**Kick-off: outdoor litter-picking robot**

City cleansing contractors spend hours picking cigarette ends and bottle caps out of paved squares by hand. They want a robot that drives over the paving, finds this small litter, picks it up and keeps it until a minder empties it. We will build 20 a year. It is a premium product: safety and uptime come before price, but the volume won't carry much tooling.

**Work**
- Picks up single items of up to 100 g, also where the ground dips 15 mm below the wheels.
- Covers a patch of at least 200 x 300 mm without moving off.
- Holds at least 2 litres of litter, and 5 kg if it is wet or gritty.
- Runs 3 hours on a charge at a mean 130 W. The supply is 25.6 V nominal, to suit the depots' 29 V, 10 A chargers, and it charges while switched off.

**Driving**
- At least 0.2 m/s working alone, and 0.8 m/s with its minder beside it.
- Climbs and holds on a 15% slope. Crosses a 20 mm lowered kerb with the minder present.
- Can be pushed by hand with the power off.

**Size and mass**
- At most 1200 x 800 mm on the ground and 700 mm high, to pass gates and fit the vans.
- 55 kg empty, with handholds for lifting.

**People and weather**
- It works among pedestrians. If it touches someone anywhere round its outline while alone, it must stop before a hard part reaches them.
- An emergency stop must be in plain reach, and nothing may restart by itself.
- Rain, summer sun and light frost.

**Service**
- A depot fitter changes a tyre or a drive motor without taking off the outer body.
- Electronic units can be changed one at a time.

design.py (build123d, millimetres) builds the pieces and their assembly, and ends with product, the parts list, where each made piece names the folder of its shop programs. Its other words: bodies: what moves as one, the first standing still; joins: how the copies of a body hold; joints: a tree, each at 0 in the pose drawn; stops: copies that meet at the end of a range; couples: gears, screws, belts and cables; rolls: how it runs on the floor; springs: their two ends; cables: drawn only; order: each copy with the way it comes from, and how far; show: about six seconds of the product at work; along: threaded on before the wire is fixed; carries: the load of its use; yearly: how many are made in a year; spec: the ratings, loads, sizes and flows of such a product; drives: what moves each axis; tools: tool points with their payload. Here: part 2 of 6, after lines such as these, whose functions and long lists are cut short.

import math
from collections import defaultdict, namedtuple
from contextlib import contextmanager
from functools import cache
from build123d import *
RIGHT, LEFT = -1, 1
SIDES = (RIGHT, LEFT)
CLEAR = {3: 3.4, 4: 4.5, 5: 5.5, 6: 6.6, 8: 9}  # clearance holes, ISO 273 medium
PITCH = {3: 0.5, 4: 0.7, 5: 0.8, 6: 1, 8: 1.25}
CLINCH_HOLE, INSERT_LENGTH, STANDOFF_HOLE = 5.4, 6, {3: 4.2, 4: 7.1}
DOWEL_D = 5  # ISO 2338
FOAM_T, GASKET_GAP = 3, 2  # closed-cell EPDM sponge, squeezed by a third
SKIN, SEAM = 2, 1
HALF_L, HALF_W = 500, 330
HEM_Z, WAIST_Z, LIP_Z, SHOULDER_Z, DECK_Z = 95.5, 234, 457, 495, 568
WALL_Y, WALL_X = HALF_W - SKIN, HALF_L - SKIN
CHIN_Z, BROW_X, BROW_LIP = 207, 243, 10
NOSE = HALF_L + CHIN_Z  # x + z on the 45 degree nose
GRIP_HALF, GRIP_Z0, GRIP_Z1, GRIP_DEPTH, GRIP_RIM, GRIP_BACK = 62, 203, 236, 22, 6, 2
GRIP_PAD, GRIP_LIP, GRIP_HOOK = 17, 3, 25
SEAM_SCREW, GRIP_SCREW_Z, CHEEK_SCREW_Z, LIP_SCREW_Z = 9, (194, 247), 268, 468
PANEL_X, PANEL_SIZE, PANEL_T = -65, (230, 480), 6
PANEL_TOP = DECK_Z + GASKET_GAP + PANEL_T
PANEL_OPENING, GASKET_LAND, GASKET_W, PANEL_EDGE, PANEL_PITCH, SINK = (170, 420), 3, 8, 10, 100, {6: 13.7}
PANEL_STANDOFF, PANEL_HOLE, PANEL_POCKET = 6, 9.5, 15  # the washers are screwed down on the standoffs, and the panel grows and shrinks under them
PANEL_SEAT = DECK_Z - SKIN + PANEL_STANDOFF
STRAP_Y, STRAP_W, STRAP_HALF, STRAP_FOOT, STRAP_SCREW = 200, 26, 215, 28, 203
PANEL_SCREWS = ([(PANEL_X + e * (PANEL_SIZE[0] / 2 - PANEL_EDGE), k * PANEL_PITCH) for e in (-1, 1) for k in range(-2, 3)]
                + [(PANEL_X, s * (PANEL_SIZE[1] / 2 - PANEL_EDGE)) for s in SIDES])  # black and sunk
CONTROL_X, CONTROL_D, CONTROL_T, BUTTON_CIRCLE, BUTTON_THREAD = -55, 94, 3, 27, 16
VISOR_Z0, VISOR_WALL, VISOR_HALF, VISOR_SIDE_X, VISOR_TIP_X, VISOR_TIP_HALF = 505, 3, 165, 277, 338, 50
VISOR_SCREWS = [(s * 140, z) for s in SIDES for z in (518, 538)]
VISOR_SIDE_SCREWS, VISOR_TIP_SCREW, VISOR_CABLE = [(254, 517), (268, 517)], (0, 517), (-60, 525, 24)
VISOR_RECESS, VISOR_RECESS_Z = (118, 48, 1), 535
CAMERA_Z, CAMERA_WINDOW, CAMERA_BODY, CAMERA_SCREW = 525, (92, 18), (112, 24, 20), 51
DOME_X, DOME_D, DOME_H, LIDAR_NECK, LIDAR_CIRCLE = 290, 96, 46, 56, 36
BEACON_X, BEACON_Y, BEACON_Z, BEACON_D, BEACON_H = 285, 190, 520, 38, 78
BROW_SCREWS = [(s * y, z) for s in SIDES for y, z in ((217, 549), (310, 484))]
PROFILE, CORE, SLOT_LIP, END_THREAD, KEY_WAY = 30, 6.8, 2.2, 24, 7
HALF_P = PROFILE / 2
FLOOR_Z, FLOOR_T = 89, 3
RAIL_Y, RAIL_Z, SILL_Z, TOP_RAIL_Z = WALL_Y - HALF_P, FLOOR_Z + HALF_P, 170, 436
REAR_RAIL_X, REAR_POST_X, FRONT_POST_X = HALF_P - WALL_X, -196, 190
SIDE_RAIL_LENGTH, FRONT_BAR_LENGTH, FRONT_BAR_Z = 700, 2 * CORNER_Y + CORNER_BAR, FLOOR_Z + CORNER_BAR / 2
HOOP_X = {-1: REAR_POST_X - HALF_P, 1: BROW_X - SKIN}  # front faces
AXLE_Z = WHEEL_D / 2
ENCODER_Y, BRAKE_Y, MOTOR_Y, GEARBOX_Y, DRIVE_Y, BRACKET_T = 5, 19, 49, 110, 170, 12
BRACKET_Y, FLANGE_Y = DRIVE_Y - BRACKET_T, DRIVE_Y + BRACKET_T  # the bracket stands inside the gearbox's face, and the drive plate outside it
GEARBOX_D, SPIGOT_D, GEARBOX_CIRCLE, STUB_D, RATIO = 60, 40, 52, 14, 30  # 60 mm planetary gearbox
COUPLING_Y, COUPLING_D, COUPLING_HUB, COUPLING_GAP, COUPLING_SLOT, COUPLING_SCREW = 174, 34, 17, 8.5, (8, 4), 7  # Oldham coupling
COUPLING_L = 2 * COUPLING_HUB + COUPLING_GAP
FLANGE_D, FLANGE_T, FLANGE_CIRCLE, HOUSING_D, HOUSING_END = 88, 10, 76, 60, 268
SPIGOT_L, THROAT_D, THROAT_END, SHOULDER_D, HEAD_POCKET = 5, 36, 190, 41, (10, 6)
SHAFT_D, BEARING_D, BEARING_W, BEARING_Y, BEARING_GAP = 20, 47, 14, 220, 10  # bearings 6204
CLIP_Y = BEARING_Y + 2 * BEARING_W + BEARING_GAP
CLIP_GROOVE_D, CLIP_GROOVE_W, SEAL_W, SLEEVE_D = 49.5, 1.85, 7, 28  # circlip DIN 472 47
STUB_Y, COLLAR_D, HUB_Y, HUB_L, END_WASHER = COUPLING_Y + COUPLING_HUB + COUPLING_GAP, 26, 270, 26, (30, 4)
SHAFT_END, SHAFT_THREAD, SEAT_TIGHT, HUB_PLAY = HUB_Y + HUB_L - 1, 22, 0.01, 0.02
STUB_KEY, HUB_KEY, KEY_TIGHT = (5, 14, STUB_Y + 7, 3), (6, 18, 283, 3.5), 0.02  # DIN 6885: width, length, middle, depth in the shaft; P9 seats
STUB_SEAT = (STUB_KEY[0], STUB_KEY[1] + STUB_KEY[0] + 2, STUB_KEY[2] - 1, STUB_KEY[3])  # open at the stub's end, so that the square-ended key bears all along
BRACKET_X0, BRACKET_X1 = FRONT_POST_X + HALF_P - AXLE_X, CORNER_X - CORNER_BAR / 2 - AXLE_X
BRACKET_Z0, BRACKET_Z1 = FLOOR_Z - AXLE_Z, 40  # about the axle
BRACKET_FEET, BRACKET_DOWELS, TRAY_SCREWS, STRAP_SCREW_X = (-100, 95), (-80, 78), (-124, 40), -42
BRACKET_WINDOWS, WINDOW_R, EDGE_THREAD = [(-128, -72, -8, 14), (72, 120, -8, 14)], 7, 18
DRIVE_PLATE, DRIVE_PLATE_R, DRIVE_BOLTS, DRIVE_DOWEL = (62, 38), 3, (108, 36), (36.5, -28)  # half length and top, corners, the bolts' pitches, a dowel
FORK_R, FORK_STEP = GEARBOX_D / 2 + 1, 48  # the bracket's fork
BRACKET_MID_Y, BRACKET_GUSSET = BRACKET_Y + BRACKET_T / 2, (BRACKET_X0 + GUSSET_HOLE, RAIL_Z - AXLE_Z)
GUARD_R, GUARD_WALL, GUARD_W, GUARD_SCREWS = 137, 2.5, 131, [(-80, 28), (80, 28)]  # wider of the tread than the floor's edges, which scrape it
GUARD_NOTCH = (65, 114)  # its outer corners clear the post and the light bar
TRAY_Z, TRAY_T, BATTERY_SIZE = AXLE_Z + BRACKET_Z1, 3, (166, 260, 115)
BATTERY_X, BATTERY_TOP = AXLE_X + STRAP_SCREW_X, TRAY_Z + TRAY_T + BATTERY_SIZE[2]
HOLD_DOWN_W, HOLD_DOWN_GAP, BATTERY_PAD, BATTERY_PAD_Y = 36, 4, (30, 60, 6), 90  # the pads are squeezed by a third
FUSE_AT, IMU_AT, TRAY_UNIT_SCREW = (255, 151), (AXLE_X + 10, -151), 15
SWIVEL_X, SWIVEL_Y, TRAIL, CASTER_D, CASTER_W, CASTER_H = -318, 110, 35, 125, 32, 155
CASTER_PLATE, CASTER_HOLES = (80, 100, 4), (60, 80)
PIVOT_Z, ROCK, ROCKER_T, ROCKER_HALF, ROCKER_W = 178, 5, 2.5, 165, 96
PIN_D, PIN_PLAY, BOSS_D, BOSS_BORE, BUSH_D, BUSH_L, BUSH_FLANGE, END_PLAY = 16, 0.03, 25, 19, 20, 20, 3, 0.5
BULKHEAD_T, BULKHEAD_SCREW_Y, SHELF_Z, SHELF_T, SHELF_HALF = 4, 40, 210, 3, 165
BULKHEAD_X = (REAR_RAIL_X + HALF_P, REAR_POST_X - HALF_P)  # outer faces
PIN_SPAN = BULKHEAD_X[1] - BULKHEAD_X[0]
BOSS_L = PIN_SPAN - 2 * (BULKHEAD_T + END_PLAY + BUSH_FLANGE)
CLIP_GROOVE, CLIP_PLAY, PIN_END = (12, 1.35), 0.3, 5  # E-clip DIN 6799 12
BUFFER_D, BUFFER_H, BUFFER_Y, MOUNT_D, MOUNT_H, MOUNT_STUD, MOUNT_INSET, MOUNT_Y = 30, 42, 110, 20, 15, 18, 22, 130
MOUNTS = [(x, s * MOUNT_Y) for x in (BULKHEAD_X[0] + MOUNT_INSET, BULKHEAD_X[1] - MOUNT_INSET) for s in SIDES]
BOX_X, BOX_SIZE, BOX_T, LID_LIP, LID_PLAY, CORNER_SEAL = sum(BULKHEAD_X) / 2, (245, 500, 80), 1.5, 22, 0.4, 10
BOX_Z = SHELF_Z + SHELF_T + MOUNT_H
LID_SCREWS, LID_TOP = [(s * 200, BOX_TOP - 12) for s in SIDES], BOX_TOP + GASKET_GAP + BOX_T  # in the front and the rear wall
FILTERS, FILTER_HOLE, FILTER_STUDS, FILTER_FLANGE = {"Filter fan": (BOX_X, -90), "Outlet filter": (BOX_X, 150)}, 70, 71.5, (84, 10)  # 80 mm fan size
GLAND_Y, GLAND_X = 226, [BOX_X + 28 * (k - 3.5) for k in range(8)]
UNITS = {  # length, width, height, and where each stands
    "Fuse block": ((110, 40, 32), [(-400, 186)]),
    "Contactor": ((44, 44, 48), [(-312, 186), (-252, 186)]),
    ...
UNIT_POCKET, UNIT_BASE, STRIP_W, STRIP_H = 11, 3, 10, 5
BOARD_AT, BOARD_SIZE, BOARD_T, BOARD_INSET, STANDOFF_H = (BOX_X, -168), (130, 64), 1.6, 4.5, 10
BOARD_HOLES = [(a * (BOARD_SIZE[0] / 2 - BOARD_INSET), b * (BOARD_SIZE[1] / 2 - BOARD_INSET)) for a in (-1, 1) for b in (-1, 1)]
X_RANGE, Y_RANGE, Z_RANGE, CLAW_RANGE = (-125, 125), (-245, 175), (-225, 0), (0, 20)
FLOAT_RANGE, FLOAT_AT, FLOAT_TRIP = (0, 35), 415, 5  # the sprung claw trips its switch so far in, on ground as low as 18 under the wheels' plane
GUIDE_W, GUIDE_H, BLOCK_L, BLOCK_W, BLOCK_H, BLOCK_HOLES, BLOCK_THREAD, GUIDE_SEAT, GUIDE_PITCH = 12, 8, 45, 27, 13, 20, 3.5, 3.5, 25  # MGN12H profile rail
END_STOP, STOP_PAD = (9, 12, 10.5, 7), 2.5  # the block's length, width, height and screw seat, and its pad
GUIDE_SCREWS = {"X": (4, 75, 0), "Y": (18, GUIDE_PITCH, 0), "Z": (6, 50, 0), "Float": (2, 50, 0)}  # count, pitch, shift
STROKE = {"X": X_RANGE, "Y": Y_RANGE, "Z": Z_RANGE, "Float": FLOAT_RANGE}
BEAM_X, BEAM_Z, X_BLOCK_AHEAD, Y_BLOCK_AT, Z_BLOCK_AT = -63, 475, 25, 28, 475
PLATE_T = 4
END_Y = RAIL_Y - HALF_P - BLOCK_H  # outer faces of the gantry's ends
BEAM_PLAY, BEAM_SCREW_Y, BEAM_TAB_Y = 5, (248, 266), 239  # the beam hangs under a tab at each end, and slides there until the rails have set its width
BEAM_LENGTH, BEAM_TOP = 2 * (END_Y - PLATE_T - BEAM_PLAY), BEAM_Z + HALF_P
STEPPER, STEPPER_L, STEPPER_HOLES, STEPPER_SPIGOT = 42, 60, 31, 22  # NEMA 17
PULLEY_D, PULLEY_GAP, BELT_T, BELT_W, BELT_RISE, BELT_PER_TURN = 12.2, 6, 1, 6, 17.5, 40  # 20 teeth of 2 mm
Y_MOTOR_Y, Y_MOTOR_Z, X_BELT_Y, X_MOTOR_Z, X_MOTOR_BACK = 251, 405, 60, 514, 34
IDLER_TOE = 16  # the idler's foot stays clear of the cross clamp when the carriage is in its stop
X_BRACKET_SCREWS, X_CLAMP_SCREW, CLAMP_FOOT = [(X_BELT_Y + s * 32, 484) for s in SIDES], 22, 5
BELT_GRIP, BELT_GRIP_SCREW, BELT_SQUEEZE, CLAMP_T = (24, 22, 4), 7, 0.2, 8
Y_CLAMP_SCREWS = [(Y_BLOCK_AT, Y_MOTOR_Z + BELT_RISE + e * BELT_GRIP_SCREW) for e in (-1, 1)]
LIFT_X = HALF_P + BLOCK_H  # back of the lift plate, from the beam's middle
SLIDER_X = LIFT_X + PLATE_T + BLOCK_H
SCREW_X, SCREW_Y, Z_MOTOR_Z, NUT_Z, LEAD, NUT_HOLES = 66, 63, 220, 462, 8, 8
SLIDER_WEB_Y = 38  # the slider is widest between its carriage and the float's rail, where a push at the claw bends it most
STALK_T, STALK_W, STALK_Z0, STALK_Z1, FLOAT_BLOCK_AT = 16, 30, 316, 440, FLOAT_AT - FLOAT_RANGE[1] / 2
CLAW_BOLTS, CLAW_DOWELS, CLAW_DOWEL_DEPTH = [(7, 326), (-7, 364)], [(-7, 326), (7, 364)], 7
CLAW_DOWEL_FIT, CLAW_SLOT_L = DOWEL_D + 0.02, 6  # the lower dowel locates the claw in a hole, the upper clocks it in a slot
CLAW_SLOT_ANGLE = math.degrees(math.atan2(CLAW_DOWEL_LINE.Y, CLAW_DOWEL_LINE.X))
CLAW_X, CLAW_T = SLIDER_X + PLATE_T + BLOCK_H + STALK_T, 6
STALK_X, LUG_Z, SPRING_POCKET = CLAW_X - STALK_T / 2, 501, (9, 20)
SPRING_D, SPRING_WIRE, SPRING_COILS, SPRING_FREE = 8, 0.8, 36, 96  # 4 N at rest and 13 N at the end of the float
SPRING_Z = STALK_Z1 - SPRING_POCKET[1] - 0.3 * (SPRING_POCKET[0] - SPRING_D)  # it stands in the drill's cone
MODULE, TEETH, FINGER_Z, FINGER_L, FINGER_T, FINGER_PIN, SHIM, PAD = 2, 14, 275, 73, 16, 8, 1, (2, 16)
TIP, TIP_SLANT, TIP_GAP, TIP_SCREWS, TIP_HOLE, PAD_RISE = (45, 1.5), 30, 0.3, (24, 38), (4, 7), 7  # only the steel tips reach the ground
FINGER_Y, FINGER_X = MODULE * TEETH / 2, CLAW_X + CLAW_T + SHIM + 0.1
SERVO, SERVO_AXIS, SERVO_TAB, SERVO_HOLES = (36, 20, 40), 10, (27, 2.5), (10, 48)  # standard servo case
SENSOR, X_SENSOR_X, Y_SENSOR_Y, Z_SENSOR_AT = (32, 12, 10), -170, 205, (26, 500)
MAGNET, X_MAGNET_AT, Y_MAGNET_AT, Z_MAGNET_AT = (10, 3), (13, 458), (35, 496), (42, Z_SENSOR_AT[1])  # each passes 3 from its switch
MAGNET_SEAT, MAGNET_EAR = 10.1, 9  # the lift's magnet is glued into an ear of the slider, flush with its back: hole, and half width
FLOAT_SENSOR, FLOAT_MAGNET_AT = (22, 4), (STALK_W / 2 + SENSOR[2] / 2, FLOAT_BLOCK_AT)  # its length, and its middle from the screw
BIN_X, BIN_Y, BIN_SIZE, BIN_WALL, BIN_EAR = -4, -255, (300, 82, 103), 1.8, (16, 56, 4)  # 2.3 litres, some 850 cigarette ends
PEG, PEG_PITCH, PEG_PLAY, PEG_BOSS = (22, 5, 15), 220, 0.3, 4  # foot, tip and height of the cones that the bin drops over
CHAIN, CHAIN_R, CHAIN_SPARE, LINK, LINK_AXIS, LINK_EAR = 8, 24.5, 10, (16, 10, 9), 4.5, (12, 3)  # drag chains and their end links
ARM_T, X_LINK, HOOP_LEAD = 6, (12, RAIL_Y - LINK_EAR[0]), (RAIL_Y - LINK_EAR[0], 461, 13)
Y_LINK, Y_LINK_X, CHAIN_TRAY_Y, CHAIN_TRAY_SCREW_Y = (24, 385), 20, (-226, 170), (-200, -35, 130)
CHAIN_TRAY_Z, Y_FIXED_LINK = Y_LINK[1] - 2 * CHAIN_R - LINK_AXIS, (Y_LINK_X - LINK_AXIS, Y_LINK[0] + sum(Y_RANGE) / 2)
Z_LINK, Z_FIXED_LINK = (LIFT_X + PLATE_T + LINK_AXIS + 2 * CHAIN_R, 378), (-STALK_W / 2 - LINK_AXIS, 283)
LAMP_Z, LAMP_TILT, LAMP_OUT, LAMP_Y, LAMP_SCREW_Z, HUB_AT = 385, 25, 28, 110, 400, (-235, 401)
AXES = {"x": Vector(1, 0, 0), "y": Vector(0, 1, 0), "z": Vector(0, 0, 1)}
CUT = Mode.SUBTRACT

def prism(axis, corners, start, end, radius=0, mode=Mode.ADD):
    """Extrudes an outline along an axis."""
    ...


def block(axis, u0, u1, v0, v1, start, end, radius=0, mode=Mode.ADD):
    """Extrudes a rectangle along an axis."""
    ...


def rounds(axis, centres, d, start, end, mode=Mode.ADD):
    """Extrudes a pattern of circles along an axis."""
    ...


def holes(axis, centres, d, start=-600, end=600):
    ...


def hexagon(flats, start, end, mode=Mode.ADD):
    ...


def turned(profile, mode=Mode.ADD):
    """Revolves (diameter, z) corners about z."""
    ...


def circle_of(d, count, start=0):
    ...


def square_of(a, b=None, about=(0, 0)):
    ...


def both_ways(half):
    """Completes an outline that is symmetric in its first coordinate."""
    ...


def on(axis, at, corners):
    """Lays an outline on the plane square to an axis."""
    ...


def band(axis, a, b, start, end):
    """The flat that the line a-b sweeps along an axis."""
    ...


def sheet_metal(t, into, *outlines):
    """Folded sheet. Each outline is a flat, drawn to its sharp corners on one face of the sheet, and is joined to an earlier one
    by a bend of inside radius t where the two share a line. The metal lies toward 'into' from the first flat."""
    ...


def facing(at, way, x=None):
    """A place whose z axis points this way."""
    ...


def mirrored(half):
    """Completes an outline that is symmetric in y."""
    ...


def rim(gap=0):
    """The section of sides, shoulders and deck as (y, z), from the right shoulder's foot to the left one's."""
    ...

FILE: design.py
def make_brow():
    """Closes the top cover at the front; its lip laps over the nose."""
    x = HOOP_X[1]
    foot, run = NOSE - x, BROW_LIP / math.sqrt(2)
    with BuildPart() as p:
        sheet_metal(SKIN, (1, 0, 0), on("x", x, [(-HALF_W, foot), *rim(), (HALF_W, foot)]), band("y", (x, foot), (x + run, foot - run), -HALF_W, HALF_W))
        holes("x", BROW_SCREWS + VISOR_SCREWS, CLEAR[4])
        holes("x", [VISOR_CABLE[:2]], VISOR_CABLE[2])
        holes("x", [(BEACON_Y, BEACON_Z)], 12.3)
    return p.part


GRIP_INSERTS = [(s * SEAM_SCREW, z) for s in (-1, 1) for z in GRIP_SCREW_Z] + [(0, CHEEK_SCREW_Z)]


def make_grip():
    """A pocket behind the slot, with a pad that bridges the seam; beside the pad the fingers hook upward behind a lip. Its face is z = 0, and y is the robot's height."""
    depth, roof = GRIP_DEPTH + GRIP_BACK, GRIP_Z1 + GRIP_HOOK
    hook = [(GRIP_Z1 - 2, -GRIP_DEPTH), (roof - 4, -GRIP_DEPTH), (roof, 4 - GRIP_DEPTH), (roof, -GRIP_LIP - 4), (roof - 4, -GRIP_LIP), (GRIP_Z1 + 1.5, -GRIP_LIP), (GRIP_Z1 - 2, 0.5)]
    with BuildPart() as p:
        block("z", -GRIP_HALF - GRIP_RIM, GRIP_HALF + GRIP_RIM, GRIP_Z0 - GRIP_RIM, roof + GRIP_RIM, -depth, 0, GRIP_RIM)
        block("z", -GRIP_PAD, GRIP_PAD, GRIP_SCREW_Z[0] - 8, CHEEK_SCREW_Z + 8, -depth, 0, 5)
        block("z", -GRIP_HALF, GRIP_HALF, GRIP_Z0, GRIP_Z1, -GRIP_DEPTH, 0, 1, CUT)
        for start in (1 - GRIP_HALF, GRIP_PAD):
            prism("x", hook, start, start + GRIP_HALF - GRIP_PAD - 1, mode=CUT)
        holes("z", GRIP_INSERTS, 5, -INSERT_LENGTH - 4, 0)
    return p.part


# ------------------------------------------------------------------ deck and visor
BUTTONS = circle_of(2 * BUTTON_CIRCLE, 3, 100)


def gasket(opening):
    """It lies round an opening, inside its cover's screws, whose standoffs set the squeeze."""
    with BuildPart() as p:
        for beyond, mode in ((GASKET_LAND + GASKET_W, Mode.ADD), (GASKET_LAND, CUT)):
            prism("z", square_of(*[size + 2 * beyond for size in opening]), 0, FOAM_T, 10 + beyond, mode)
    return p.part


def make_deck_gasket():
    return gasket(PANEL_OPENING)


def make_deck_panel():
    standoffs = [(x - PANEL_X, y) for x, y in PANEL_SCREWS]
    with BuildPart() as p:
        prism("z", square_of(*PANEL_SIZE), 0, PANEL_T, 6)
        holes("z", [(CONTROL_X - PANEL_X + x, y) for x, y in BUTTONS], BUTTON_THREAD + 0.3)
        holes("z", standoffs, PANEL_HOLE)
        holes("z", standoffs, PANEL_POCKET, PANEL_T - (PANEL_TOP - PANEL_SEAT), PANEL_T)
    return p.part


def make_control_plate():
    with BuildPart() as p:
        rounds("z", [(0, 0)], CONTROL_D, 0, CONTROL_T)
        holes("z", BUTTONS, BUTTON_THREAD + 0.3)
    return p.part


def make_deck_strap():
    rise, crown, foot = PANEL_TOP - DECK_Z, PANEL_SIZE[0] / 2 + 3, STRAP_HALF - STRAP_FOOT
    runs = [((-crown, rise), (crown, rise))] + [((e * a, za), (e * b, zb)) for e in (-1, 1) for a, za, b, zb in ((crown, rise, foot, 0), (foot, 0, STRAP_HALF, 0))]
    with BuildPart() as p:
        sheet_metal(SKIN, (0, 0, 1), *[band("y", a, b, -STRAP_W / 2, STRAP_W / 2) for a, b in runs])
        holes("z", [(e * STRAP_SCREW, 0) for e in (-1, 1)], CLEAR[4])
    return p.part


def visor_plan(inset):
    """The visor from above, so far inside its faces."""
    half_turn = math.atan2(VISOR_TIP_X - VISOR_SIDE_X, VISOR_HALF - VISOR_TIP_HALF) / 2
    return mirrored([(BROW_X + inset, VISOR_HALF - inset), (VISOR_SIDE_X - inset * math.tan(math.pi / 4 - half_turn), VISOR_HALF - inset),
                     (VISOR_TIP_X - inset, VISOR_TIP_HALF - inset * math.tan(half_turn))])


def camera_face(s):
    """The middle of a slanted face of the visor, looking out."""
    out = Vector(VISOR_HALF - VISOR_TIP_HALF, s * (VISOR_TIP_X - VISOR_SIDE_X), 0)
    return Plane(((VISOR_SIDE_X + VISOR_TIP_X) / 2, s * (VISOR_HALF + VISOR_TIP_HALF) / 2, CAMERA_Z), x_dir=AXES["z"].cross(out), z_dir=out)


LIDAR_SCREWS = circle_of(2 * LIDAR_CIRCLE, 3)


def make_visor():
    """Open underneath; a stereo camera looks through each slanted face, and the lidar stands on its top."""
    with BuildPart() as p:
        prism("z", visor_plan(0), VISOR_Z0, DECK_Z)
        fillet(p.edges().filter_by(Axis.Z).filter_by(lambda e: e.center().X > BROW_X + 1), 4)
        prism("z", visor_plan(VISOR_WALL), VISOR_Z0, DECK_Z - VISOR_WALL, mode=CUT)
        for y in {y for y, z in VISOR_SCREWS}:
            block("z", BROW_X, BROW_X + 13, y - 7, y + 7, VISOR_Z0 + 5, DECK_Z)
        holes("x", VISOR_SCREWS, 5, BROW_X, BROW_X + INSERT_LENGTH + 4)
        holes("x", [VISOR_CABLE[:2]], VISOR_CABLE[2], BROW_X, BROW_X + VISOR_WALL)
        holes("y", VISOR_SIDE_SCREWS, CLEAR[4], VISOR_HALF - VISOR_WALL, VISOR_HALF)
        holes("y", VISOR_SIDE_SCREWS, CLEAR[4], -VISOR_HALF, VISOR_WALL - VISOR_HALF)
        holes("x", [VISOR_TIP_SCREW], CLEAR[4], VISOR_TIP_X - VISOR_WALL, VISOR_TIP_X)
        holes("z", [(DOME_X, 0)], LIDAR_NECK + 0.6)
        holes("z", [(DOME_X + x, y) for x, y in LIDAR_SCREWS], CLEAR[4])
        with BuildSketch(*[camera_face(s) for s in SIDES]):
            SlotOverall(CAMERA_WINDOW[0] + 0.6, CAMERA_WINDOW[1] + 0.6)
            with GridLocations(2 * CAMERA_SCREW, 0, 2, 1):
                Circle(CLEAR[3] / 2)
        extrude(amount=-VISOR_WALL, mode=CUT)
        with BuildSketch(*[camera_face(s) for s in SIDES]):
            with Locations((0, VISOR_RECESS_Z - CAMERA_Z)):
                RectangleRounded(*VISOR_RECESS[:2], 3)
        extrude(amount=-VISOR_RECESS[2], mode=CUT)
    return p.part


def make_visor_floor():
    plan, tip, y = visor_plan(VISOR_WALL + 0.5), VISOR_TIP_X - VISOR_WALL, VISOR_HALF - VISOR_WALL
    plan = [(tip if x > tip - 1 else x, math.copysign(y, v) if abs(v) > y - 1 else v) for x, v in plan]
    with BuildPart() as p:
        sheet_metal(SKIN, (0, 0, 1), on("z", VISOR_Z0, plan), band("y", (tip, VISOR_Z0), (tip, VISOR_Z0 + 21), -12, 12),
                    *[band("x", (s * y, VISOR_Z0), (s * y, VISOR_Z0 + 21), VISOR_SIDE_SCREWS[0][0] - 7, VISOR_SIDE_SCREWS[1][0] + 7) for s in SIDES])
        holes("y", VISOR_SIDE_SCREWS, CLINCH_HOLE)
        holes("x", [VISOR_TIP_SCREW], CLINCH_HOLE)
    return p.part


# ------------------------------------------------------------------ drives: round pieces lie along z, which is the distance from the robot's middle
GEARBOX_HOLES, FLANGE_HOLES = circle_of(GEARBOX_CIRCLE, 4, 45), circle_of(FLANGE_CIRCLE, 4, 45)
EDGE_HOLES = (  # mouth, way in, thread
    [((x, BRACKET_Z0), (0, 1), 6) for x in BRACKET_FEET] + [((x, BRACKET_Z1), (0, -1), 5) for x in (*TRAY_SCREWS, STRAP_SCREW_X)]
    + [((BRACKET_X1, FRONT_BAR_Z - AXLE_Z), (-1, 0), 6)])
THREAD_DEPTH, DRILL_PAST, DOWEL_DEPTH = {4: 12, 5: 14, 6: EDGE_THREAD}, 3, 9
DRIVE_DOWELS, DRIVE_DOWEL_DEPTH, FORK_SEAT_Z = [(e * DRIVE_DOWEL[0], DRIVE_DOWEL[1]) for e in (-1, 1)], 7, DRIVE_DOWEL[1] + DOWEL_D / 2


def blind_hole(place, d, depth, core, past):
    """A tapped or reamed hole, and the drilled end beyond it, along the z of a place."""
    with BuildPart() as hole:
        turned([(0, 0), (d, 0), (d, depth), (core, depth), (core, depth + past), (0, depth + past + 0.3 * core)])
    add(place * hole.part, mode=CUT)


def make_drive_bracket():
    """It stays in the frame. The gearbox rises into its fork until the drive plate's dowels meet the two steps, which then bear the robot's weight."""
    with BuildPart() as p:
        block("z", BRACKET_X0, BRACKET_X1, BRACKET_Z0, BRACKET_Z1, 0, BRACKET_T)
        holes("z", [(0, 0)], 2 * FORK_R)
        block("z", -FORK_R, FORK_R, BRACKET_Z0, 0, 0, BRACKET_T, mode=CUT)
        block("z", -FORK_STEP, FORK_STEP, BRACKET_Z0 - 2 * WINDOW_R, FORK_SEAT_Z, 0, BRACKET_T, WINDOW_R, CUT)
        for x0, x1, z0, z1 in BRACKET_WINDOWS:
            block("z", x0, x1, z0, z1, 0, BRACKET_T, WINDOW_R, CUT)
        holes("z", square_of(*DRIVE_BOLTS), CLEAR[6])
        holes("z", [BRACKET_GUSSET], 6)
        holes("z", GUARD_SCREWS, 5)
        for mouth, way, d in EDGE_HOLES:
            blind_hole(facing((*mouth, BRACKET_T / 2), (*way, 0)), d, THREAD_DEPTH[d], d - PITCH[d], DRILL_PAST)
        for x in BRACKET_DOWELS:
            blind_hole(facing((x, BRACKET_Z0, BRACKET_T / 2), (0, 1, 0)), DOWEL_D - 0.02, DOWEL_DEPTH, DOWEL_D - 0.2, 1.5)
    return p.part


def make_drive_plate():
    """The gearbox's spigot enters its bore from one side and the bearing housing's from the other; bolted on, it closes the bracket's fork."""
    half, top = DRIVE_PLATE
    with BuildPart() as p:
        block("z", -half, half, BRACKET_Z0, top, 0, BRACKET_T, DRIVE_PLATE_R)
        holes("z", [(0, 0)], SPIGOT_D)
        chamfer(p.edges().filter_by(GeomType.CIRCLE).group_by(SortBy.RADIUS)[-1], 0.4)
        holes("z", GEARBOX_HOLES, CLEAR[5])
        holes("z", FLANGE_HOLES + square_of(*DRIVE_BOLTS), 6)
        holes("z", DRIVE_DOWELS, DOWEL_D - 0.02)
    return p.part


HOUSING_OUTSIDE = [(SPIGOT_D - 1.03, FLANGE_Y - SPIGOT_L), (SPIGOT_D - 0.03, FLANGE_Y - SPIGOT_L + 0.5), (SPIGOT_D - 0.03, FLANGE_Y), (FLANGE_D - 1, FLANGE_Y),
                   (FLANGE_D, FLANGE_Y + 0.5), (FLANGE_D, FLANGE_Y + FLANGE_T - 0.5), (FLANGE_D - 1, FLANGE_Y + FLANGE_T), (HOUSING_D, FLANGE_Y + FLANGE_T),
                   (HOUSING_D, HOUSING_END - 1), (HOUSING_D - 2, HOUSING_END)]
HOUSING_INSIDE = [(BEARING_D + 1.2, HOUSING_END), (BEARING_D, HOUSING_END - 1), (BEARING_D, BEARING_Y), (SHOULDER_D, BEARING_Y),
                  (SHOULDER_D, THROAT_END + 6), (THROAT_D, THROAT_END), (THROAT_D, FLANGE_Y - SPIGOT_L)]


def make_bearing_housing():
    with BuildPart() as p:
        turned(HOUSING_OUTSIDE + HOUSING_INSIDE)
        holes("z", [(0, 0)], CLIP_GROOVE_D, CLIP_Y, CLIP_Y + CLIP_GROOVE_W)
        holes("z", FLANGE_HOLES, CLEAR[6], FLANGE_Y, FLANGE_Y + FLANGE_T)
        holes("z", GEARBOX_HOLES, HEAD_POCKET[0], FLANGE_Y, FLANGE_Y + HEAD_POCKET[1])
    return p.part


SEAT_D, HUB_SEAT_D, COLLAR_Y = SHAFT_D + SEAT_TIGHT, SHAFT_D - HUB_PLAY, COUPLING_Y + COUPLING_L
SHAFT_OUTSIDE = [(STUB_D - 1.02, STUB_Y), (STUB_D - 0.02, STUB_Y + 0.5), (STUB_D - 0.02, COLLAR_Y), (COLLAR_D, COLLAR_Y), (COLLAR_D, BEARING_Y), (SEAT_D, BEARING_Y),
                 (SEAT_D, CLIP_Y - 0.5), (HUB_SEAT_D, CLIP_Y), (HUB_SEAT_D, SHAFT_END - 1), (HUB_SEAT_D - 2, SHAFT_END)]


def key_shape(key, d, height, mode=Mode.ADD):
    """A round-ended key, or its seat, on the +x side of a shaft of diameter d."""
    width, length, middle, depth = key
    with BuildSketch(Plane.YZ.offset(d / 2 - depth)) as outline:
        with Locations((0, middle)):
            SlotOverall(length, width - KEY_TIGHT * (mode == CUT), rotation=90)
    extrude(outline.sketch, height, mode=mode)


def make_wheel_shaft():
    with BuildPart() as p:
        turned([(0, STUB_Y), *SHAFT_OUTSIDE, (0, SHAFT_END)])
        blind_hole(facing((0, 0, SHAFT_END), (0, 0, -1)), 8, SHAFT_THREAD, CORE, 4)
        key_shape(STUB_SEAT, STUB_D, 10, CUT)
        key_shape(HUB_KEY, SHAFT_D, 10, CUT)
    return p.part


RINGS = {  # outside, bore, length
    "Inner spacer": (COLLAR_D, SHAFT_D + 0.1, BEARING_GAP),
    "Outer spacer": (BEARING_D - 0.1, SHOULDER_D, BEARING_GAP),
    "Seal sleeve": (SLEEVE_D, SHAFT_D + 0.05, HUB_Y - CLIP_Y),
    "End washer": (END_WASHER[0], 8.5, END_WASHER[1]),
}


def ring_outside(d, length, edge=0.4):
    return [(d - 2 * edge, 0), (d, edge), (d, length - edge), (d - 2 * edge, length)]


def ring(name):
    outside, bore, length = RINGS[name]
    with BuildPart() as p:
        turned([(bore, 0), *ring_outside(outside, length), (bore, length)])
    return p.part


def make_inner_spacer():
    return ring("Inner spacer")


def make_outer_spacer():
    return ring("Outer spacer")


def make_seal_sleeve():
    return ring("Seal sleeve")


def make_end_washer():
    return ring("End washer")


def make_wheel_guard():
    """Half a drum over the wheel; its back wall, on z = 0, is screwed to the bracket and lets the drive plate pass."""
    with BuildPart() as p:
        rounds("z", [(0, 0)], 2 * (GUARD_R + GUARD_WALL), 0, GUARD_W)
        holes("z", [(0, 0)], 2 * GUARD_R, GUARD_WALL, GUARD_W)
        prism("z", square_of(*[2 * (reach + 1.5) for reach in DRIVE_PLATE]), 0, GUARD_WALL, DRIVE_PLATE_R, CUT)
        holes("z", GUARD_SCREWS, CLEAR[5])
        block("x", -GUARD_NOTCH[0], GUARD_NOTCH[0], GUARD_NOTCH[1], GUARD_W, -2 * GUARD_R, 2 * GUARD_R, mode=CUT)
        split(bisect_by=Plane.XZ, keep=Keep.BOTTOM)
    return p.part


def make_battery_tray():
    """It ties the tops of the two drive brackets together; its origin is under the battery's middle."""
    x, y = BATTERY_SIZE[0] / 2 + 2 * TRAY_T + 0.5, DRIVE_Y - 0.5
    flat = both_ways([(x + 2, -y), (x + 2, -100), (x, -100), (x, 100), (x + 2, 100), (x + 2, y)])
    with BuildPart() as p:
        sheet_metal(TRAY_T, (0, 0, 1), on("z", 0, flat), *[band("y", (e * x, 0), (e * x, 24), -90, 90) for e in (-1, 1)])
        for s in SIDES:
            block("z", -55, 55, s * 15, s * 105, 0, TRAY_T, 10, CUT)
        holes("z", [(u - STRAP_SCREW_X, s * BRACKET_MID_Y) for u in (*TRAY_SCREWS, STRAP_SCREW_X) for s in SIDES], CLEAR[5])
        holes("z", [(u + e * TRAY_UNIT_SCREW - BATTERY_X, v) for u, v in (FUSE_AT, IMU_AT) for e in (-1, 1)], CLEAR[4])
    return p.part


def make_battery_strap():
    y, top = BATTERY_SIZE[1] / 2 + 1.5, BATTERY_SIZE[2] + HOLD_DOWN_GAP
    runs = [((-y, top), (y, top))] + [run for s in SIDES for run in (((s * y, top), (s * y, 0)), ((s * y, 0), (s * (DRIVE_Y - 0.5), 0)))]
    with BuildPart() as p:
        sheet_metal(TRAY_T, (0, 0, 1), *[band("x", a, b, -HOLD_DOWN_W / 2, HOLD_DOWN_W / 2) for a, b in runs])
        holes("z", [(0, s * BRACKET_MID_Y) for s in SIDES], CLEAR[5])
    return p.part


def make_battery_pad():
    with BuildPart() as p:
        prism("z", square_of(*BATTERY_PAD[:2]), 0, BATTERY_PAD[2], 3)
    return p.part


# ------------------------------------------------------------------ rocker
CASTER_BOLTS = [p for s in SIDES for p in square_of(*CASTER_HOLES, (0, s * SWIVEL_Y))]


def make_rocker():
    """A channel that lies on the two casters."""
    x, pivot = ROCKER_W / 2, PIVOT_Z - CASTER_H
    cheek = both_ways([(ROCKER_HALF, 0), (ROCKER_HALF, 18), (25, pivot + 21)])
    with BuildPart() as p:
        sheet_metal(ROCKER_T, (0, 0, 1), on("z", 0, square_of(ROCKER_W, 2 * ROCKER_HALF)), *[on("x", e * x, cheek) for e in (-1, 1)])
        holes("z", CASTER_BOLTS, CLEAR[8])
        holes("x", [(0, pivot)], BOSS_D + 0.3)
    return p.part


BOSS_SEAT = [(BUSH_D + 1, 0), (BUSH_D, 0.5), (BUSH_D, BUSH_L + 2), (BOSS_BORE, BUSH_L + 3)]


def make_rocker_boss():
    with BuildPart() as p:
        turned([(BOSS_D, 0), (BOSS_D, BOSS_L), *[(d, BOSS_L - z) for d, z in BOSS_SEAT], *BOSS_SEAT[::-1]])
    return p.part


BUSH_OUTSIDE = [(BOSS_D, 0), (BOSS_D, BUSH_FLANGE), (BUSH_D + 0.08, BUSH_FLANGE), (BUSH_D + 0.08, BUSH_FLANGE + BUSH_L - 1), (BUSH_D - 0.8, BUSH_FLANGE + BUSH_L)]
BUSH_BORE, PIN_GROOVES = PIN_D + 0.2, (-CLIP_GROOVE[1] - CLIP_PLAY, PIN_SPAN + CLIP_PLAY)


def make_rocker_bush():
    with BuildPart() as p:
        turned([(BUSH_BORE, 0), *BUSH_OUTSIDE, (BUSH_BORE, BUSH_FLANGE + BUSH_L)])
    return p.part


def make_rocker_pin():
    with BuildPart() as p:
        turned([(0, -PIN_END), *[(d, z - PIN_END) for d, z in ring_outside(PIN_D, PIN_SPAN + 2 * PIN_END, 1)], (0, PIN_SPAN + PIN_END)])
        for z in PIN_GROOVES:
            turned([(CLIP_GROOVE[0], z), (PIN_D + 1, z), (PIN_D + 1, z + CLIP_GROOVE[1]), (CLIP_GROOVE[0], z + CLIP_GROOVE[1])], CUT)
    return p.part


def make_bulkhead():
    """Carries one end of the rocker's pin; its outer face is x = 0."""
    half = MOUNT_Y + 15
    with BuildPart() as p:
        sheet_metal(BULKHEAD_T, (1, 0, 0), on("x", 0, both_ways([(55, FLOOR_Z + 2), (55, 135), (half, SHELF_Z - 25), (half, SHELF_Z)])),
                    band("y", (0, SHELF_Z), (MOUNT_INSET + 12, SHELF_Z), -half, half))
        holes("x", [(0, PIVOT_Z)], PIN_D + PIN_PLAY)
        holes("x", [(s * BULKHEAD_SCREW_Y, RAIL_Z) for s in SIDES], CLEAR[6])
        holes("z", [(MOUNT_INSET, s * MOUNT_Y) for s in SIDES], CLEAR[6])
    return p.part

def make_shelf():
    with BuildPart() as p:
        block("z", *BULKHEAD_X, -SHELF_HALF, SHELF_HALF, 0, SHELF_T, 8)
        block("z", BULKHEAD_X[0] + 45, BULKHEAD_X[1] - 45, -70, 70, 0, SHELF_T, 15, CUT)
        holes("z", MOUNTS + [(SWIVEL_X, s * BUFFER_Y) for s in SIDES], CLEAR[6])
    return p.part


# ------------------------------------------------------------------ electronics
def unit_screws(name):
    size, places = UNITS[name]
    return [(x + e * (size[0] - UNIT_POCKET) / 2, y) for x, y in places for e in (-1, 1)]


UNIT_SCREWS = [screw for name in UNITS for screw in unit_screws(name)]


def open_box(t, length, width, z, height):
    """A flat at height z with four walls folded up, or down if the height is negative."""
    x0, x1, y, short = BOX_X - length / 2, BOX_X + length / 2, width / 2, t + 0.3
    sheet_metal(t, (0, 0, height), on("z", z, square_of(length, width, (BOX_X, 0))),
                *[band("y", (x, z), (x, z + height), short - y, y - short) for x in (x0, x1)],
                *[band("x", (s * y, z), (s * y, z + height), x0 + short, x1 - short) for s in SIDES])


def make_electronics_box():
    """Its four corner seams are filled with sealant; the lid's gasket lies on its rim."""
    with BuildPart() as p:
        open_box(BOX_T, *BOX_SIZE[:2], BOX_Z, BOX_SIZE[2])
        holes("z", MOUNTS, CLEAR[6])
        holes("z", UNIT_SCREWS, CLINCH_HOLE)
        holes("z", [(BOARD_AT[0] + u, BOARD_AT[1] + v) for u, v in BOARD_HOLES], STANDOFF_HOLE[3])
        holes("z", [(x, s * GLAND_Y) for x in GLAND_X for s in SIDES], 16.3)
        holes("x", LID_SCREWS, CLINCH_HOLE)
    return p.part


def make_box_lid():
    with BuildPart() as p:
        open_box(BOX_T, *[size + 2 * (BOX_T + LID_PLAY) for size in BOX_SIZE[:2]], LID_TOP, -LID_LIP - BOX_T)
        holes("x", LID_SCREWS, CLEAR[4])
        holes("z", FILTERS.values(), FILTER_HOLE)
        holes("z", [stud for centre in FILTERS.values() for stud in square_of(FILTER_STUDS, about=centre)], 4)
    return p.part


def make_lid_gasket():
    with BuildPart() as p:
        prism("z", square_of(*[size + 2 * LID_PLAY for size in BOX_SIZE[:2]]), 0, FOAM_T, 2)
        prism("z", square_of(*[size - 2 * CORNER_SEAL for size in BOX_SIZE[:2]]), 0, FOAM_T, 4, CUT)
    return p.part


def make_controller_board():
    with BuildPart() as p:
        prism("z", square_of(*BOARD_SIZE), 0, BOARD_T, 2)
        holes("z", BOARD_HOLES, 3.2)
    return p.part


def lamp_plane():
    """The underside of the lamp bar's flange, looking down and back into the bay."""
    tilt = math.radians(LAMP_TILT)
    along = Vector(math.cos(tilt), 0, -math.sin(tilt))
    return Plane(Vector(FRONT_POST_X + HALF_P, 0, LAMP_Z) + along * LAMP_OUT, x_dir=(0, 1, 0), z_dir=(along.Z, 0, -along.X))


LAMP_BAR_SCREWS = [y + e * reach for y, reach in ((-LAMP_Y, 45), (0, 12), (LAMP_Y, 45)) for e in (-1, 1)]
HUB_SCREWS = [(HUB_AT[0] + e * 30, HUB_AT[1]) for e in (-1, 1)]


def make_lamp_bar():
    x, tip = FRONT_POST_X + HALF_P, lamp_plane().origin * 1.7 - Vector(FRONT_POST_X + HALF_P, 0, LAMP_Z) * 0.7
    with BuildPart() as p:
        sheet_metal(SKIN, (1, 0, 0), band("y", (x, LAMP_Z), (x, LAMP_Z + 32), 4 - WALL_Y, WALL_Y - 4), band("y", (x, LAMP_Z), (tip.X, tip.Z), -190, 190))
        holes("x", [(s * RAIL_Y, LAMP_SCREW_Z) for s in SIDES] + HUB_SCREWS, CLEAR[4], x, x + SKIN)
        with BuildSketch(lamp_plane()):
            with Locations(*[(y, 0) for y in LAMP_BAR_SCREWS]):
                Circle(CLEAR[4] / 2)
        extrude(amount=-SKIN, mode=CUT)
    return p.part


# ------------------------------------------------------------------ picker: x is measured from the beam's middle
def guide_holes(axis):
    """Screws along a profile rail, from its middle."""
    count, pitch, shift = GUIDE_SCREWS[axis]
    return [shift + pitch * (k - (count - 1) / 2) for k in range(count)]


def guide_stops(axis):
    return [e * ((STROKE[axis][1] - STROKE[axis][0] + BLOCK_L + END_STOP[0]) / 2 + STOP_PAD) for e in (-1, 1)]


def stepper_seat(x, y, z):
    holes("z", [(x, y)], STEPPER_SPIGOT + 0.3, z, z + PLATE_T)
    holes("z", square_of(STEPPER_HOLES, about=(x, y)), CLEAR[3], z, z + PLATE_T)


def idler_slot(x, y, z, angle):
    """The idler slides in it to tension the belt."""
    with BuildSketch(Plane.XY.offset(z)) as slot:
        with Locations((x, y)):
            SlotOverall(11, 5.2, rotation=angle)
    extrude(slot.sketch, PLATE_T, mode=CUT)


def gantry_end(s, toe):
    """Joins the beam to a carriage: its tab lies flat on the beam and keeps the lift plumb, and its foot carries the cross belt's motor or idler, and ends a toe past that axis."""
    y, x0, top = s * END_Y, -STEPPER / 2 - 1, BEAM_TOP + PLATE_T
    outline = [(x0, Y_MOTOR_Z), (-x0, Y_MOTOR_Z), (-x0, Y_MOTOR_Z + 12), (X_BLOCK_AHEAD + 18, Y_MOTOR_Z + 12), (X_BLOCK_AHEAD + 18, TOP_RAIL_Z + 18),
               (-x0, BEAM_Z), (-x0, top), (x0, top)]
    sheet_metal(PLATE_T, (0, -s, 0), on("y", y, outline), band("x", (y, Y_MOTOR_Z), (s * (Y_MOTOR_Y - toe), Y_MOTOR_Z), x0, -x0),
                band("x", (y, top), (s * BEAM_TAB_Y, top), x0, -x0))
    holes("z", [(0, s * v) for v in BEAM_SCREW_Y], CLEAR[6], BEAM_TOP, top)
    holes("y", square_of(BLOCK_HOLES, about=(X_BLOCK_AHEAD, TOP_RAIL_Z)), CLEAR[3])


def make_motor_end():
    with BuildPart() as p:
        gantry_end(LEFT, STEPPER / 2 + 1)
        stepper_seat(0, Y_MOTOR_Y, Y_MOTOR_Z)
        holes("z", square_of(STEPPER_HOLES, about=(0, Y_MOTOR_Y))[2:], CLEAR[5], BEAM_TOP, BEAM_TOP + PLATE_T)  # for the driver
    return p.part


def make_idler_end():
    with BuildPart() as p:
        gantry_end(RIGHT, IDLER_TOE)
        idler_slot(0, -Y_MOTOR_Y, Y_MOTOR_Z, 90)
    return p.part


def belt_bracket():
    """An angle on the back of a hoop, whose face is x = 0."""
    top, y0, y1 = X_MOTOR_Z + PLATE_T, X_BELT_Y - 42, X_BELT_Y + 42
    sheet_metal(PLATE_T, (-1, 0, 0), band("y", (0, X_BRACKET_SCREWS[0][1] - 10), (0, top), y0, y1), band("y", (0, top), (-X_MOTOR_BACK - STEPPER / 2 - 1, top), y0, y1))
    holes("x", X_BRACKET_SCREWS, CLEAR[5])


def make_motor_bracket():
    with BuildPart() as p:
        belt_bracket()
        stepper_seat(-X_MOTOR_BACK, X_BELT_Y, X_MOTOR_Z)
    return p.part


def make_idler_bracket():
    with BuildPart() as p:
        belt_bracket()
        idler_slot(-X_MOTOR_BACK, X_BELT_Y, X_MOTOR_Z, 0)
    return p.part


Z_GUIDE_AT = Z_BLOCK_AT + sum(Z_RANGE) / 2
BELT_BACK = PULLEY_D / 2 + BELT_T  # a belt's smooth face, from the line of its pulleys


def make_lift_plate():
    """Rides on the cross carriage, and carries the lift's rail and motor."""
    y0, y1, foot, top = SCREW_Y - STEPPER / 2 - 1, SCREW_Y + STEPPER / 2 + 1, Z_GUIDE_AT + guide_stops("Z")[0] - 6, Z_GUIDE_AT + guide_stops("Z")[1] + 7
    ear = (Z_FIXED_LINK[0] - LINK_EAR[0], Z_FIXED_LINK[1])
    outline = [(-14, foot), (y0 - 5, foot), (y0 - 5, Z_MOTOR_Z + 12), (y0, Z_MOTOR_Z + 12), (y0, Z_MOTOR_Z), (y1, Z_MOTOR_Z), (y1, Z_MOTOR_Z + 30),
               (Y_BLOCK_AT + 20, Z_MOTOR_Z + 65), (Y_BLOCK_AT + 20, top), (-14, top), (-14, ear[1] + 9), (ear[0] - 7, ear[1] + 9), (ear[0] - 7, ear[1] - 9), (-14, ear[1] - 9)]
    with BuildPart() as p:
        sheet_metal(PLATE_T, (1, 0, 0), on("x", LIFT_X, outline), band("y", (LIFT_X, Z_MOTOR_Z), (SCREW_X + STEPPER / 2 + 1, Z_MOTOR_Z), y0, y1))
        stepper_seat(SCREW_X, SCREW_Y, Z_MOTOR_Z)
        holes("x", square_of(BLOCK_HOLES, about=(Y_BLOCK_AT, BEAM_Z)) + Y_CLAMP_SCREWS, CLEAR[3])
        holes("x", [(0, Z_GUIDE_AT + z) for z in guide_holes("Z") + guide_stops("Z")], 3)
        holes("x", [Z_SENSOR_AT, ear, (Y_LINK[0], Y_LINK[1] + LINK_EAR[0])], 4)
    return p.part


def make_slider():
    """Rides on the lift's carriage and carries the short rail on which the claw floats; its foot rests on the lead screw's nut, and its lug on the float's spring."""
    y0, y1, half, foot, top, lug = SCREW_Y - 15, SCREW_Y + 15, STALK_W / 2, FLOAT_AT + guide_stops("Float")[0] - 6, Z_BLOCK_AT + 17, LUG_Z + PLATE_T
    ear_y, ear_z = FLOAT_MAGNET_AT[0] + 7, (FLOAT_MAGNET_AT[1] - 7, FLOAT_MAGNET_AT[1] + 7)
    magnet_y, magnet_top = [Z_MAGNET_AT[0] + s * MAGNET_EAR for s in SIDES], Z_MAGNET_AT[1] + MAGNET_EAR
    outline = [(-half, foot), (half, foot), (half, ear_z[0]), (ear_y, ear_z[0]), (ear_y, ear_z[1]), (SLIDER_WEB_Y, FLOAT_AT + guide_holes("Float")[-1]),
               (SLIDER_WEB_Y, NUT_Z + 10), (y0, NUT_Z + 10), (y0, NUT_Z), (y1, NUT_Z), (y1, top),
               (magnet_y[1], top), (magnet_y[1], magnet_top), (magnet_y[0], magnet_top), (magnet_y[0], top), (half, top), (half, lug), (-half, lug)]
    with BuildPart() as p:
        sheet_metal(PLATE_T, (1, 0, 0), on("x", SLIDER_X, outline), band("y", (SLIDER_X, NUT_Z), (SCREW_X + 13, NUT_Z), y0, y1),
                    band("y", (SLIDER_X, lug), (STALK_X + 9, lug), -half, half))
        holes("x", square_of(BLOCK_HOLES, about=(0, Z_BLOCK_AT)), CLEAR[3])
        holes("x", [(0, FLOAT_AT + z) for z in guide_holes("Float") + guide_stops("Float")], 3)
        holes("x", [Z_MAGNET_AT], MAGNET_SEAT)
        holes("z", [(STALK_X, 0)], 5)
        holes("z", [(SCREW_X, SCREW_Y)], 10.5)
        holes("z", [(SCREW_X, SCREW_Y + s * NUT_HOLES) for s in SIDES], CLEAR[3])
    return p.part


STALK_SCREWS, STALK_LINK_SCREW, STALK_THREAD = square_of(BLOCK_HOLES, about=(0, FLOAT_BLOCK_AT)), (Z_LINK[0] - LINK_EAR[0] - STALK_X, Z_LINK[1]), 8


def make_stalk():
    """Rides on the float's carriage, with the spring in its top; its axis is z, at the robot's heights."""
    d, depth = SPRING_POCKET
    with BuildPart() as p:
        prism("z", square_of(STALK_T, STALK_W), STALK_Z0, STALK_Z1)
        turned([(0, STALK_Z1), (d, STALK_Z1), (d, STALK_Z1 - depth), (0, STALK_Z1 - depth - 0.3 * d)], CUT)
        holes("x", STALK_SCREWS, CLEAR[3])
        holes("x", CLAW_BOLTS, 5)
        holes("x", CLAW_DOWELS, DOWEL_D - 0.02)
        blind_hole(facing((STALK_LINK_SCREW[0], -STALK_W / 2, STALK_LINK_SCREW[1]), (0, 1, 0)), 4, STALK_THREAD, 4 - PITCH[4], DRILL_PAST)
        blind_hole(facing((0, STALK_W / 2, FLOAT_MAGNET_AT[1]), (0, -1, 0)), 4, STALK_THREAD, 4 - PITCH[4], DRILL_PAST)
    return p.part


def make_float_spring():
    return sleeve(SPRING_D, SPRING_D - 2 * SPRING_WIRE, 0, LUG_Z - SPRING_Z)


SERVO_MID_Z = FINGER_Z + SERVO[2] / 2 - SERVO_AXIS
SERVO_SCREWS = square_of(*SERVO_HOLES, (-FINGER_Y, SERVO_MID_Z))


def make_claw_body():
    """A plate with the servo's window and the idle finger's thread, dowelled to the stalk; its back is x = 0."""
    y0, top, foot, neck, half = -FINGER_Y - SERVO[1] / 2 - 7, SERVO_MID_Z + 31, SERVO_MID_Z - 31, CLAW_BOLTS[1][1] + 9, STALK_W / 2
    with BuildPart() as p:
        prism("x", [(y0, foot), (8, foot), (FINGER_Y + 10, FINGER_Z - 8), (FINGER_Y + 10, FINGER_Z + 10), (half, top), (half, neck), (-half, neck), (-half, top + 8), (y0, top)], 0, CLAW_T, 3)
        prism("x", square_of(SERVO[1] + 0.6, SERVO[2] + 0.6, (-FINGER_Y, SERVO_MID_Z)), 0, CLAW_T, 1, CUT)
        holes("x", SERVO_SCREWS, 3)
        holes("x", [(FINGER_Y, FINGER_Z)], 6)
        holes("x", CLAW_BOLTS, CLEAR[5])
        holes("x", CLAW_DOWELS[:1], CLAW_DOWEL_FIT)
        with BuildSketch(Plane.YZ):
            with Locations(CLAW_DOWELS[1]):
                SlotOverall(CLAW_SLOT_L, CLAW_DOWEL_FIT, rotation=CLAW_SLOT_ANGLE)
        extrude(amount=CLAW_T, mode=CUT)
    return p.part


def tip_plane(s):
    """The slanted back of the finger on side s, from its pivot: the origin is the steel tip's edge, x runs up the tip, and z points outward."""
    sin, cos = math.sin(math.radians(TIP_SLANT)), math.cos(math.radians(TIP_SLANT))
    return Plane((FINGER_T / 2, s * (TIP_GAP - FINGER_Y), TIP[1] * sin - FINGER_L), x_dir=(0, s * sin, cos), z_dir=(0, s * cos, -sin))


def finger(s, first_tooth):
    """A finger on side s, with involute teeth round its hub; its pivot is the x axis."""
    pitch_r, backlash, pressure = MODULE * TEETH / 2, 0.3, math.radians(20)
    base_r, root_r, tip_r = pitch_r * math.cos(pressure), pitch_r - 1.25 * MODULE, pitch_r + MODULE
    involute = lambda r: math.tan(math.acos(base_r / r)) - math.acos(base_r / r)
    half_tooth = lambda r: (math.pi * MODULE / 2 - backlash) / (2 * pitch_r) + involute(pitch_r) - involute(max(r, base_r))
    with BuildSketch(Plane.YZ) as outline:
        Circle(root_r)
        for k in range(-2, 3):
            middle = (math.pi if s > 0 else 0) + 2 * math.pi * (k + first_tooth) / TEETH
            flanks = [[(r * math.cos(middle + e * half_tooth(r)), r * math.sin(middle + e * half_tooth(r))) for r in (root_r - 0.5, base_r, pitch_r, tip_r)] for e in (-1, 1)]
            with BuildLine():
                for flank in flanks:
                    ThreePointArc(*flank[1:])
                Line(flanks[0][3], flanks[1][3])
                Polyline(flanks[0][1], flanks[0][0], flanks[1][0], flanks[1][1])
            make_face()
        face, foot, back = PAD[0] - FINGER_Y, PAD_RISE - FINGER_L, tip_plane(LEFT)
        heel, knuckle = [back.from_local_coords((run, 0)) for run in ((foot - back.origin.Z) / back.x_dir.Z, TIP[0] + 2)]
        with BuildLine():
            Polyline(*[(s * u, v) for u, v in [(knuckle.Y, 0), (knuckle.Y, knuckle.Z), (heel.Y, foot), (face, foot), (face, foot + PAD[1] + 2), (0, -26), (-3, 0)]], close=True)
        make_face()
    extrude(outline.sketch, FINGER_T, dir=AXES["x"])
    with BuildSketch(tip_plane(s)) as insert_holes:
        with Locations(*[(run, 0) for run in TIP_SCREWS]):
            Circle(TIP_HOLE[0] / 2)
    extrude(insert_holes.sketch, -TIP_HOLE[1], mode=CUT)


HORN, HORN_T = 10, 6  # hexagonal horn on the servo's spline


def make_driven_finger():
    with BuildPart() as p:
        finger(RIGHT, 0)
        prism("x", circle_of((HORN + 0.2) / math.cos(math.pi / 6), 6), 0, HORN_T, mode=CUT)
        holes("x", [(0, 0)], CLEAR[3])
    return p.part


def make_idle_finger():
    with BuildPart() as p:
        finger(LEFT, 0.5)
        holes("x", [(0, 0)], FINGER_PIN + 0.3)
    return p.part


def make_finger_pad():
    with BuildPart() as p:
        prism("z", square_of(FINGER_T, PAD[1]), 0, PAD[0], 1)
    return p.part


def make_finger_tip():
    """A wear strip of hard-rolled steel; it scoops the litter up between the pads, and is changed by its two screws."""
    with BuildPart() as p:
        block("z", 0, TIP[0], -FINGER_T / 2, FINGER_T / 2, 0, TIP[1], 1)
        holes("z", [(run, 0) for run in TIP_SCREWS], CLEAR[3])
    return p.part


def make_travel_clamp():
    """Stands on the beam, behind the travel belt; its origin is under the line of the pulleys."""
    belt_z, half = X_MOTOR_Z + BELT_RISE - BEAM_Z - HALF_P, BELT_GRIP[0] / 2
    with BuildPart() as p:
        prism("z", square_of(2 * half, 2 * X_CLAMP_SCREW + 14), 0, CLAMP_FOOT, 4)
        block("z", -half, half, -BELT_BACK - CLAMP_T, -BELT_BACK, 0, belt_z + BELT_GRIP[1] / 2, 1)
        holes("y", [(0, belt_z + e * BELT_GRIP_SCREW) for e in (-1, 1)], CLEAR[3])
        holes("z", [(0, s * X_CLAMP_SCREW) for s in SIDES], CLEAR[4])
    return p.part


def make_cross_clamp():
    """Reaches from the lift plate under the beam to the cross belt's back; its leg carries the end of the cross chain."""
    z, half = Y_MOTOR_Z + BELT_RISE, BELT_GRIP[0] / 2
    with BuildPart() as p:
        prism("x", square_of(*BELT_GRIP[:2], (Y_BLOCK_AT, z)), BELT_BACK, LIFT_X, 2)
        block("x", Y_BLOCK_AT - half, Y_BLOCK_AT + half, Y_LINK[1] - 8, z, Y_LINK_X, LIFT_X, 2)
        holes("x", Y_CLAMP_SCREWS, CLEAR[3])
        holes("x", [(Y_LINK[0], Y_LINK[1] + LINK_EAR[0])], CLEAR[4])
    return p.part


def make_chain_arm():
    """Lies on the motor end's tab, and holds the travel chain's moving end over the top rail."""
    with BuildPart() as p:
        block("z", -HALF_P, X_LINK[0] + 10, BEAM_TAB_Y, X_LINK[1] + 7, 0, ARM_T, 4)
        holes("z", [(0, y) for y in BEAM_SCREW_Y], CLEAR[6])
        holes("z", [(X_LINK[0], X_LINK[1] - LINK_EAR[0])], 4)
    return p.part


def make_chain_tray():
    """Hangs from the beam's back; the cross chain rolls out on its foot."""
    x, foot, (y0, y1), middle = -HALF_P - BOX_T, CHAIN_TRAY_Z - BOX_T, CHAIN_TRAY_Y, CHAIN_TRAY_SCREW_Y[1]
    with BuildPart() as p:
        sheet_metal(BOX_T, (1, 0, 0), band("y", (x, foot), (x, BEAM_Z + 10), y0, y1), band("y", (x, foot), (Y_LINK_X + 1.5, foot), y0, y1))
        for start, end in ((y0 + 25, middle - 12), (middle + 12, y1 - 25)):
            block("x", start, end, foot + 22, BEAM_Z - 15, x, -HALF_P, 10, CUT)
        holes("x", [(y, BEAM_Z) for y in CHAIN_TRAY_SCREW_Y], CLEAR[4])
        holes("z", [(Y_FIXED_LINK[0] - LINK_EAR[0], Y_FIXED_LINK[1])], CLEAR[4])
    return p.part


def make_bin():
    """The same either way round. Two funnels in its floor find the pegs; it lifts out through the right hatch by its ears, which stand over the sill."""
    (length, width, height), (reach, ear_w, ear_t), (foot, tip, rise) = BIN_SIZE, BIN_EAR, PEG
    with BuildPart() as p:
        prism("z", square_of(length, width), 0, height, 10)
        prism("z", square_of(length + 2 * reach, ear_w), height - ear_t, height, 6)
        prism("z", square_of(length - 2 * BIN_WALL, width - 2 * BIN_WALL), BIN_WALL, height, 10 - BIN_WALL, CUT)
        for grow, mode in ((PEG_BOSS, Mode.ADD), (PEG_PLAY, CUT)):
            with GridLocations(PEG_PITCH, 0, 2, 1):
                Cone(foot / 2 + grow, tip / 2 + grow, rise + grow, align=(Align.CENTER, Align.CENTER, Align.MIN), mode=mode)
    return p.part


def make_bin_peg():
    foot, tip, rise = PEG
    return revolved((5, 0), (foot - 2, 0), (foot - 2, 2 * rise / (foot - tip)), (tip, rise), (0, rise), (0, INSERT_LENGTH + 2), (5, INSERT_LENGTH + 2))


# ------------------------------------------------------------------ standard parts
BUTTON_HEAD = {3: (5.7, 1.65, 2), 4: (7.6, 2.2, 2.5), 5: (9.5, 2.75, 3), 6: (10.5, 3.3, 4), 8: (14, 4.4, 5)}  # ISO 7380: across, high, key
CAP_HEAD = {3: (5.5, 3, 2.5), 4: (7, 4, 3), 5: (8.5, 5, 4), 6: (10, 6, 5)}  # ISO 4762
HEX_HEAD = {5: (8, 3.5)}  # ISO 4017: flats, high
LOCK_NUT = {4: (7, 3.2, 5), 5: (8, 4.7, 6.2), 6: (10, 5.2, 7), 8: (13, 6.8, 9.2)}  # ISO 10511: flats, metal, overall
LARGE_WASHER, LOCK_WASHER = (22, 6.6, 2), (5.6, 3.1, 1)  # DIN 440 M6 and DIN 7980 M3: outside, bore, thickness
RING_NUT = {12: (17, 4), 16: (20, 4), 22: (27, 5), 32: (38, 5)}  # flats, height
SLOT_NUT_L, SLOT_NUT_DEPTH, FINE_PITCH = 16, 7.2, 1.5


def shank(d, length):
    return [(0, -length), (0.78 * d, -length), (d, 0.12 * d - length), (d, 0)]


def make_button_screw(d, length):
    head, height, key = BUTTON_HEAD[d]
    with BuildPart() as p:
        turned([*shank(d, length), (head, 0), (head, 0.15 * height), (0.9 * head, 0.4 * height), (0.7 * head, 0.75 * height), (0.42 * head, height), (0, height)])
        hexagon(key, 0.35 * height, height, CUT)
    return p.part


def make_cap_screw(d, length):
    head, height, key = CAP_HEAD[d]
    with BuildPart() as p:
        turned([*shank(d, length), (head, 0), (head, 0.9 * height), (0.9 * head, height), (0, height)])
        hexagon(key, 0.45 * height, height, CUT)
    return p.part


def make_hex_screw(d, length):
    flats, height = HEX_HEAD[d]
    with BuildPart() as p:
        turned([*shank(d, length), (0, 0)])
        hexagon(flats, 0, height)
    return p.part


def make_countersunk_screw(d, length):
    with BuildPart() as p:
        turned([*shank(d, length)[:3], (d, -0.62 * d), (2.24 * d, 0), (0, 0)])
        hexagon(BUTTON_HEAD[d][2], -0.44 * d, 0, CUT)
    return p.part


def make_tapping_screw(d, length):
    """ISO 7049, with a pan head."""
    return revolved((0, -length), (0.7, -length), (d, 2.8 - length), (d, 0), (6.6, 0), (6.6, 1.7), (4.5, 2.9), (2.6, 2.9), (0, 1.2))
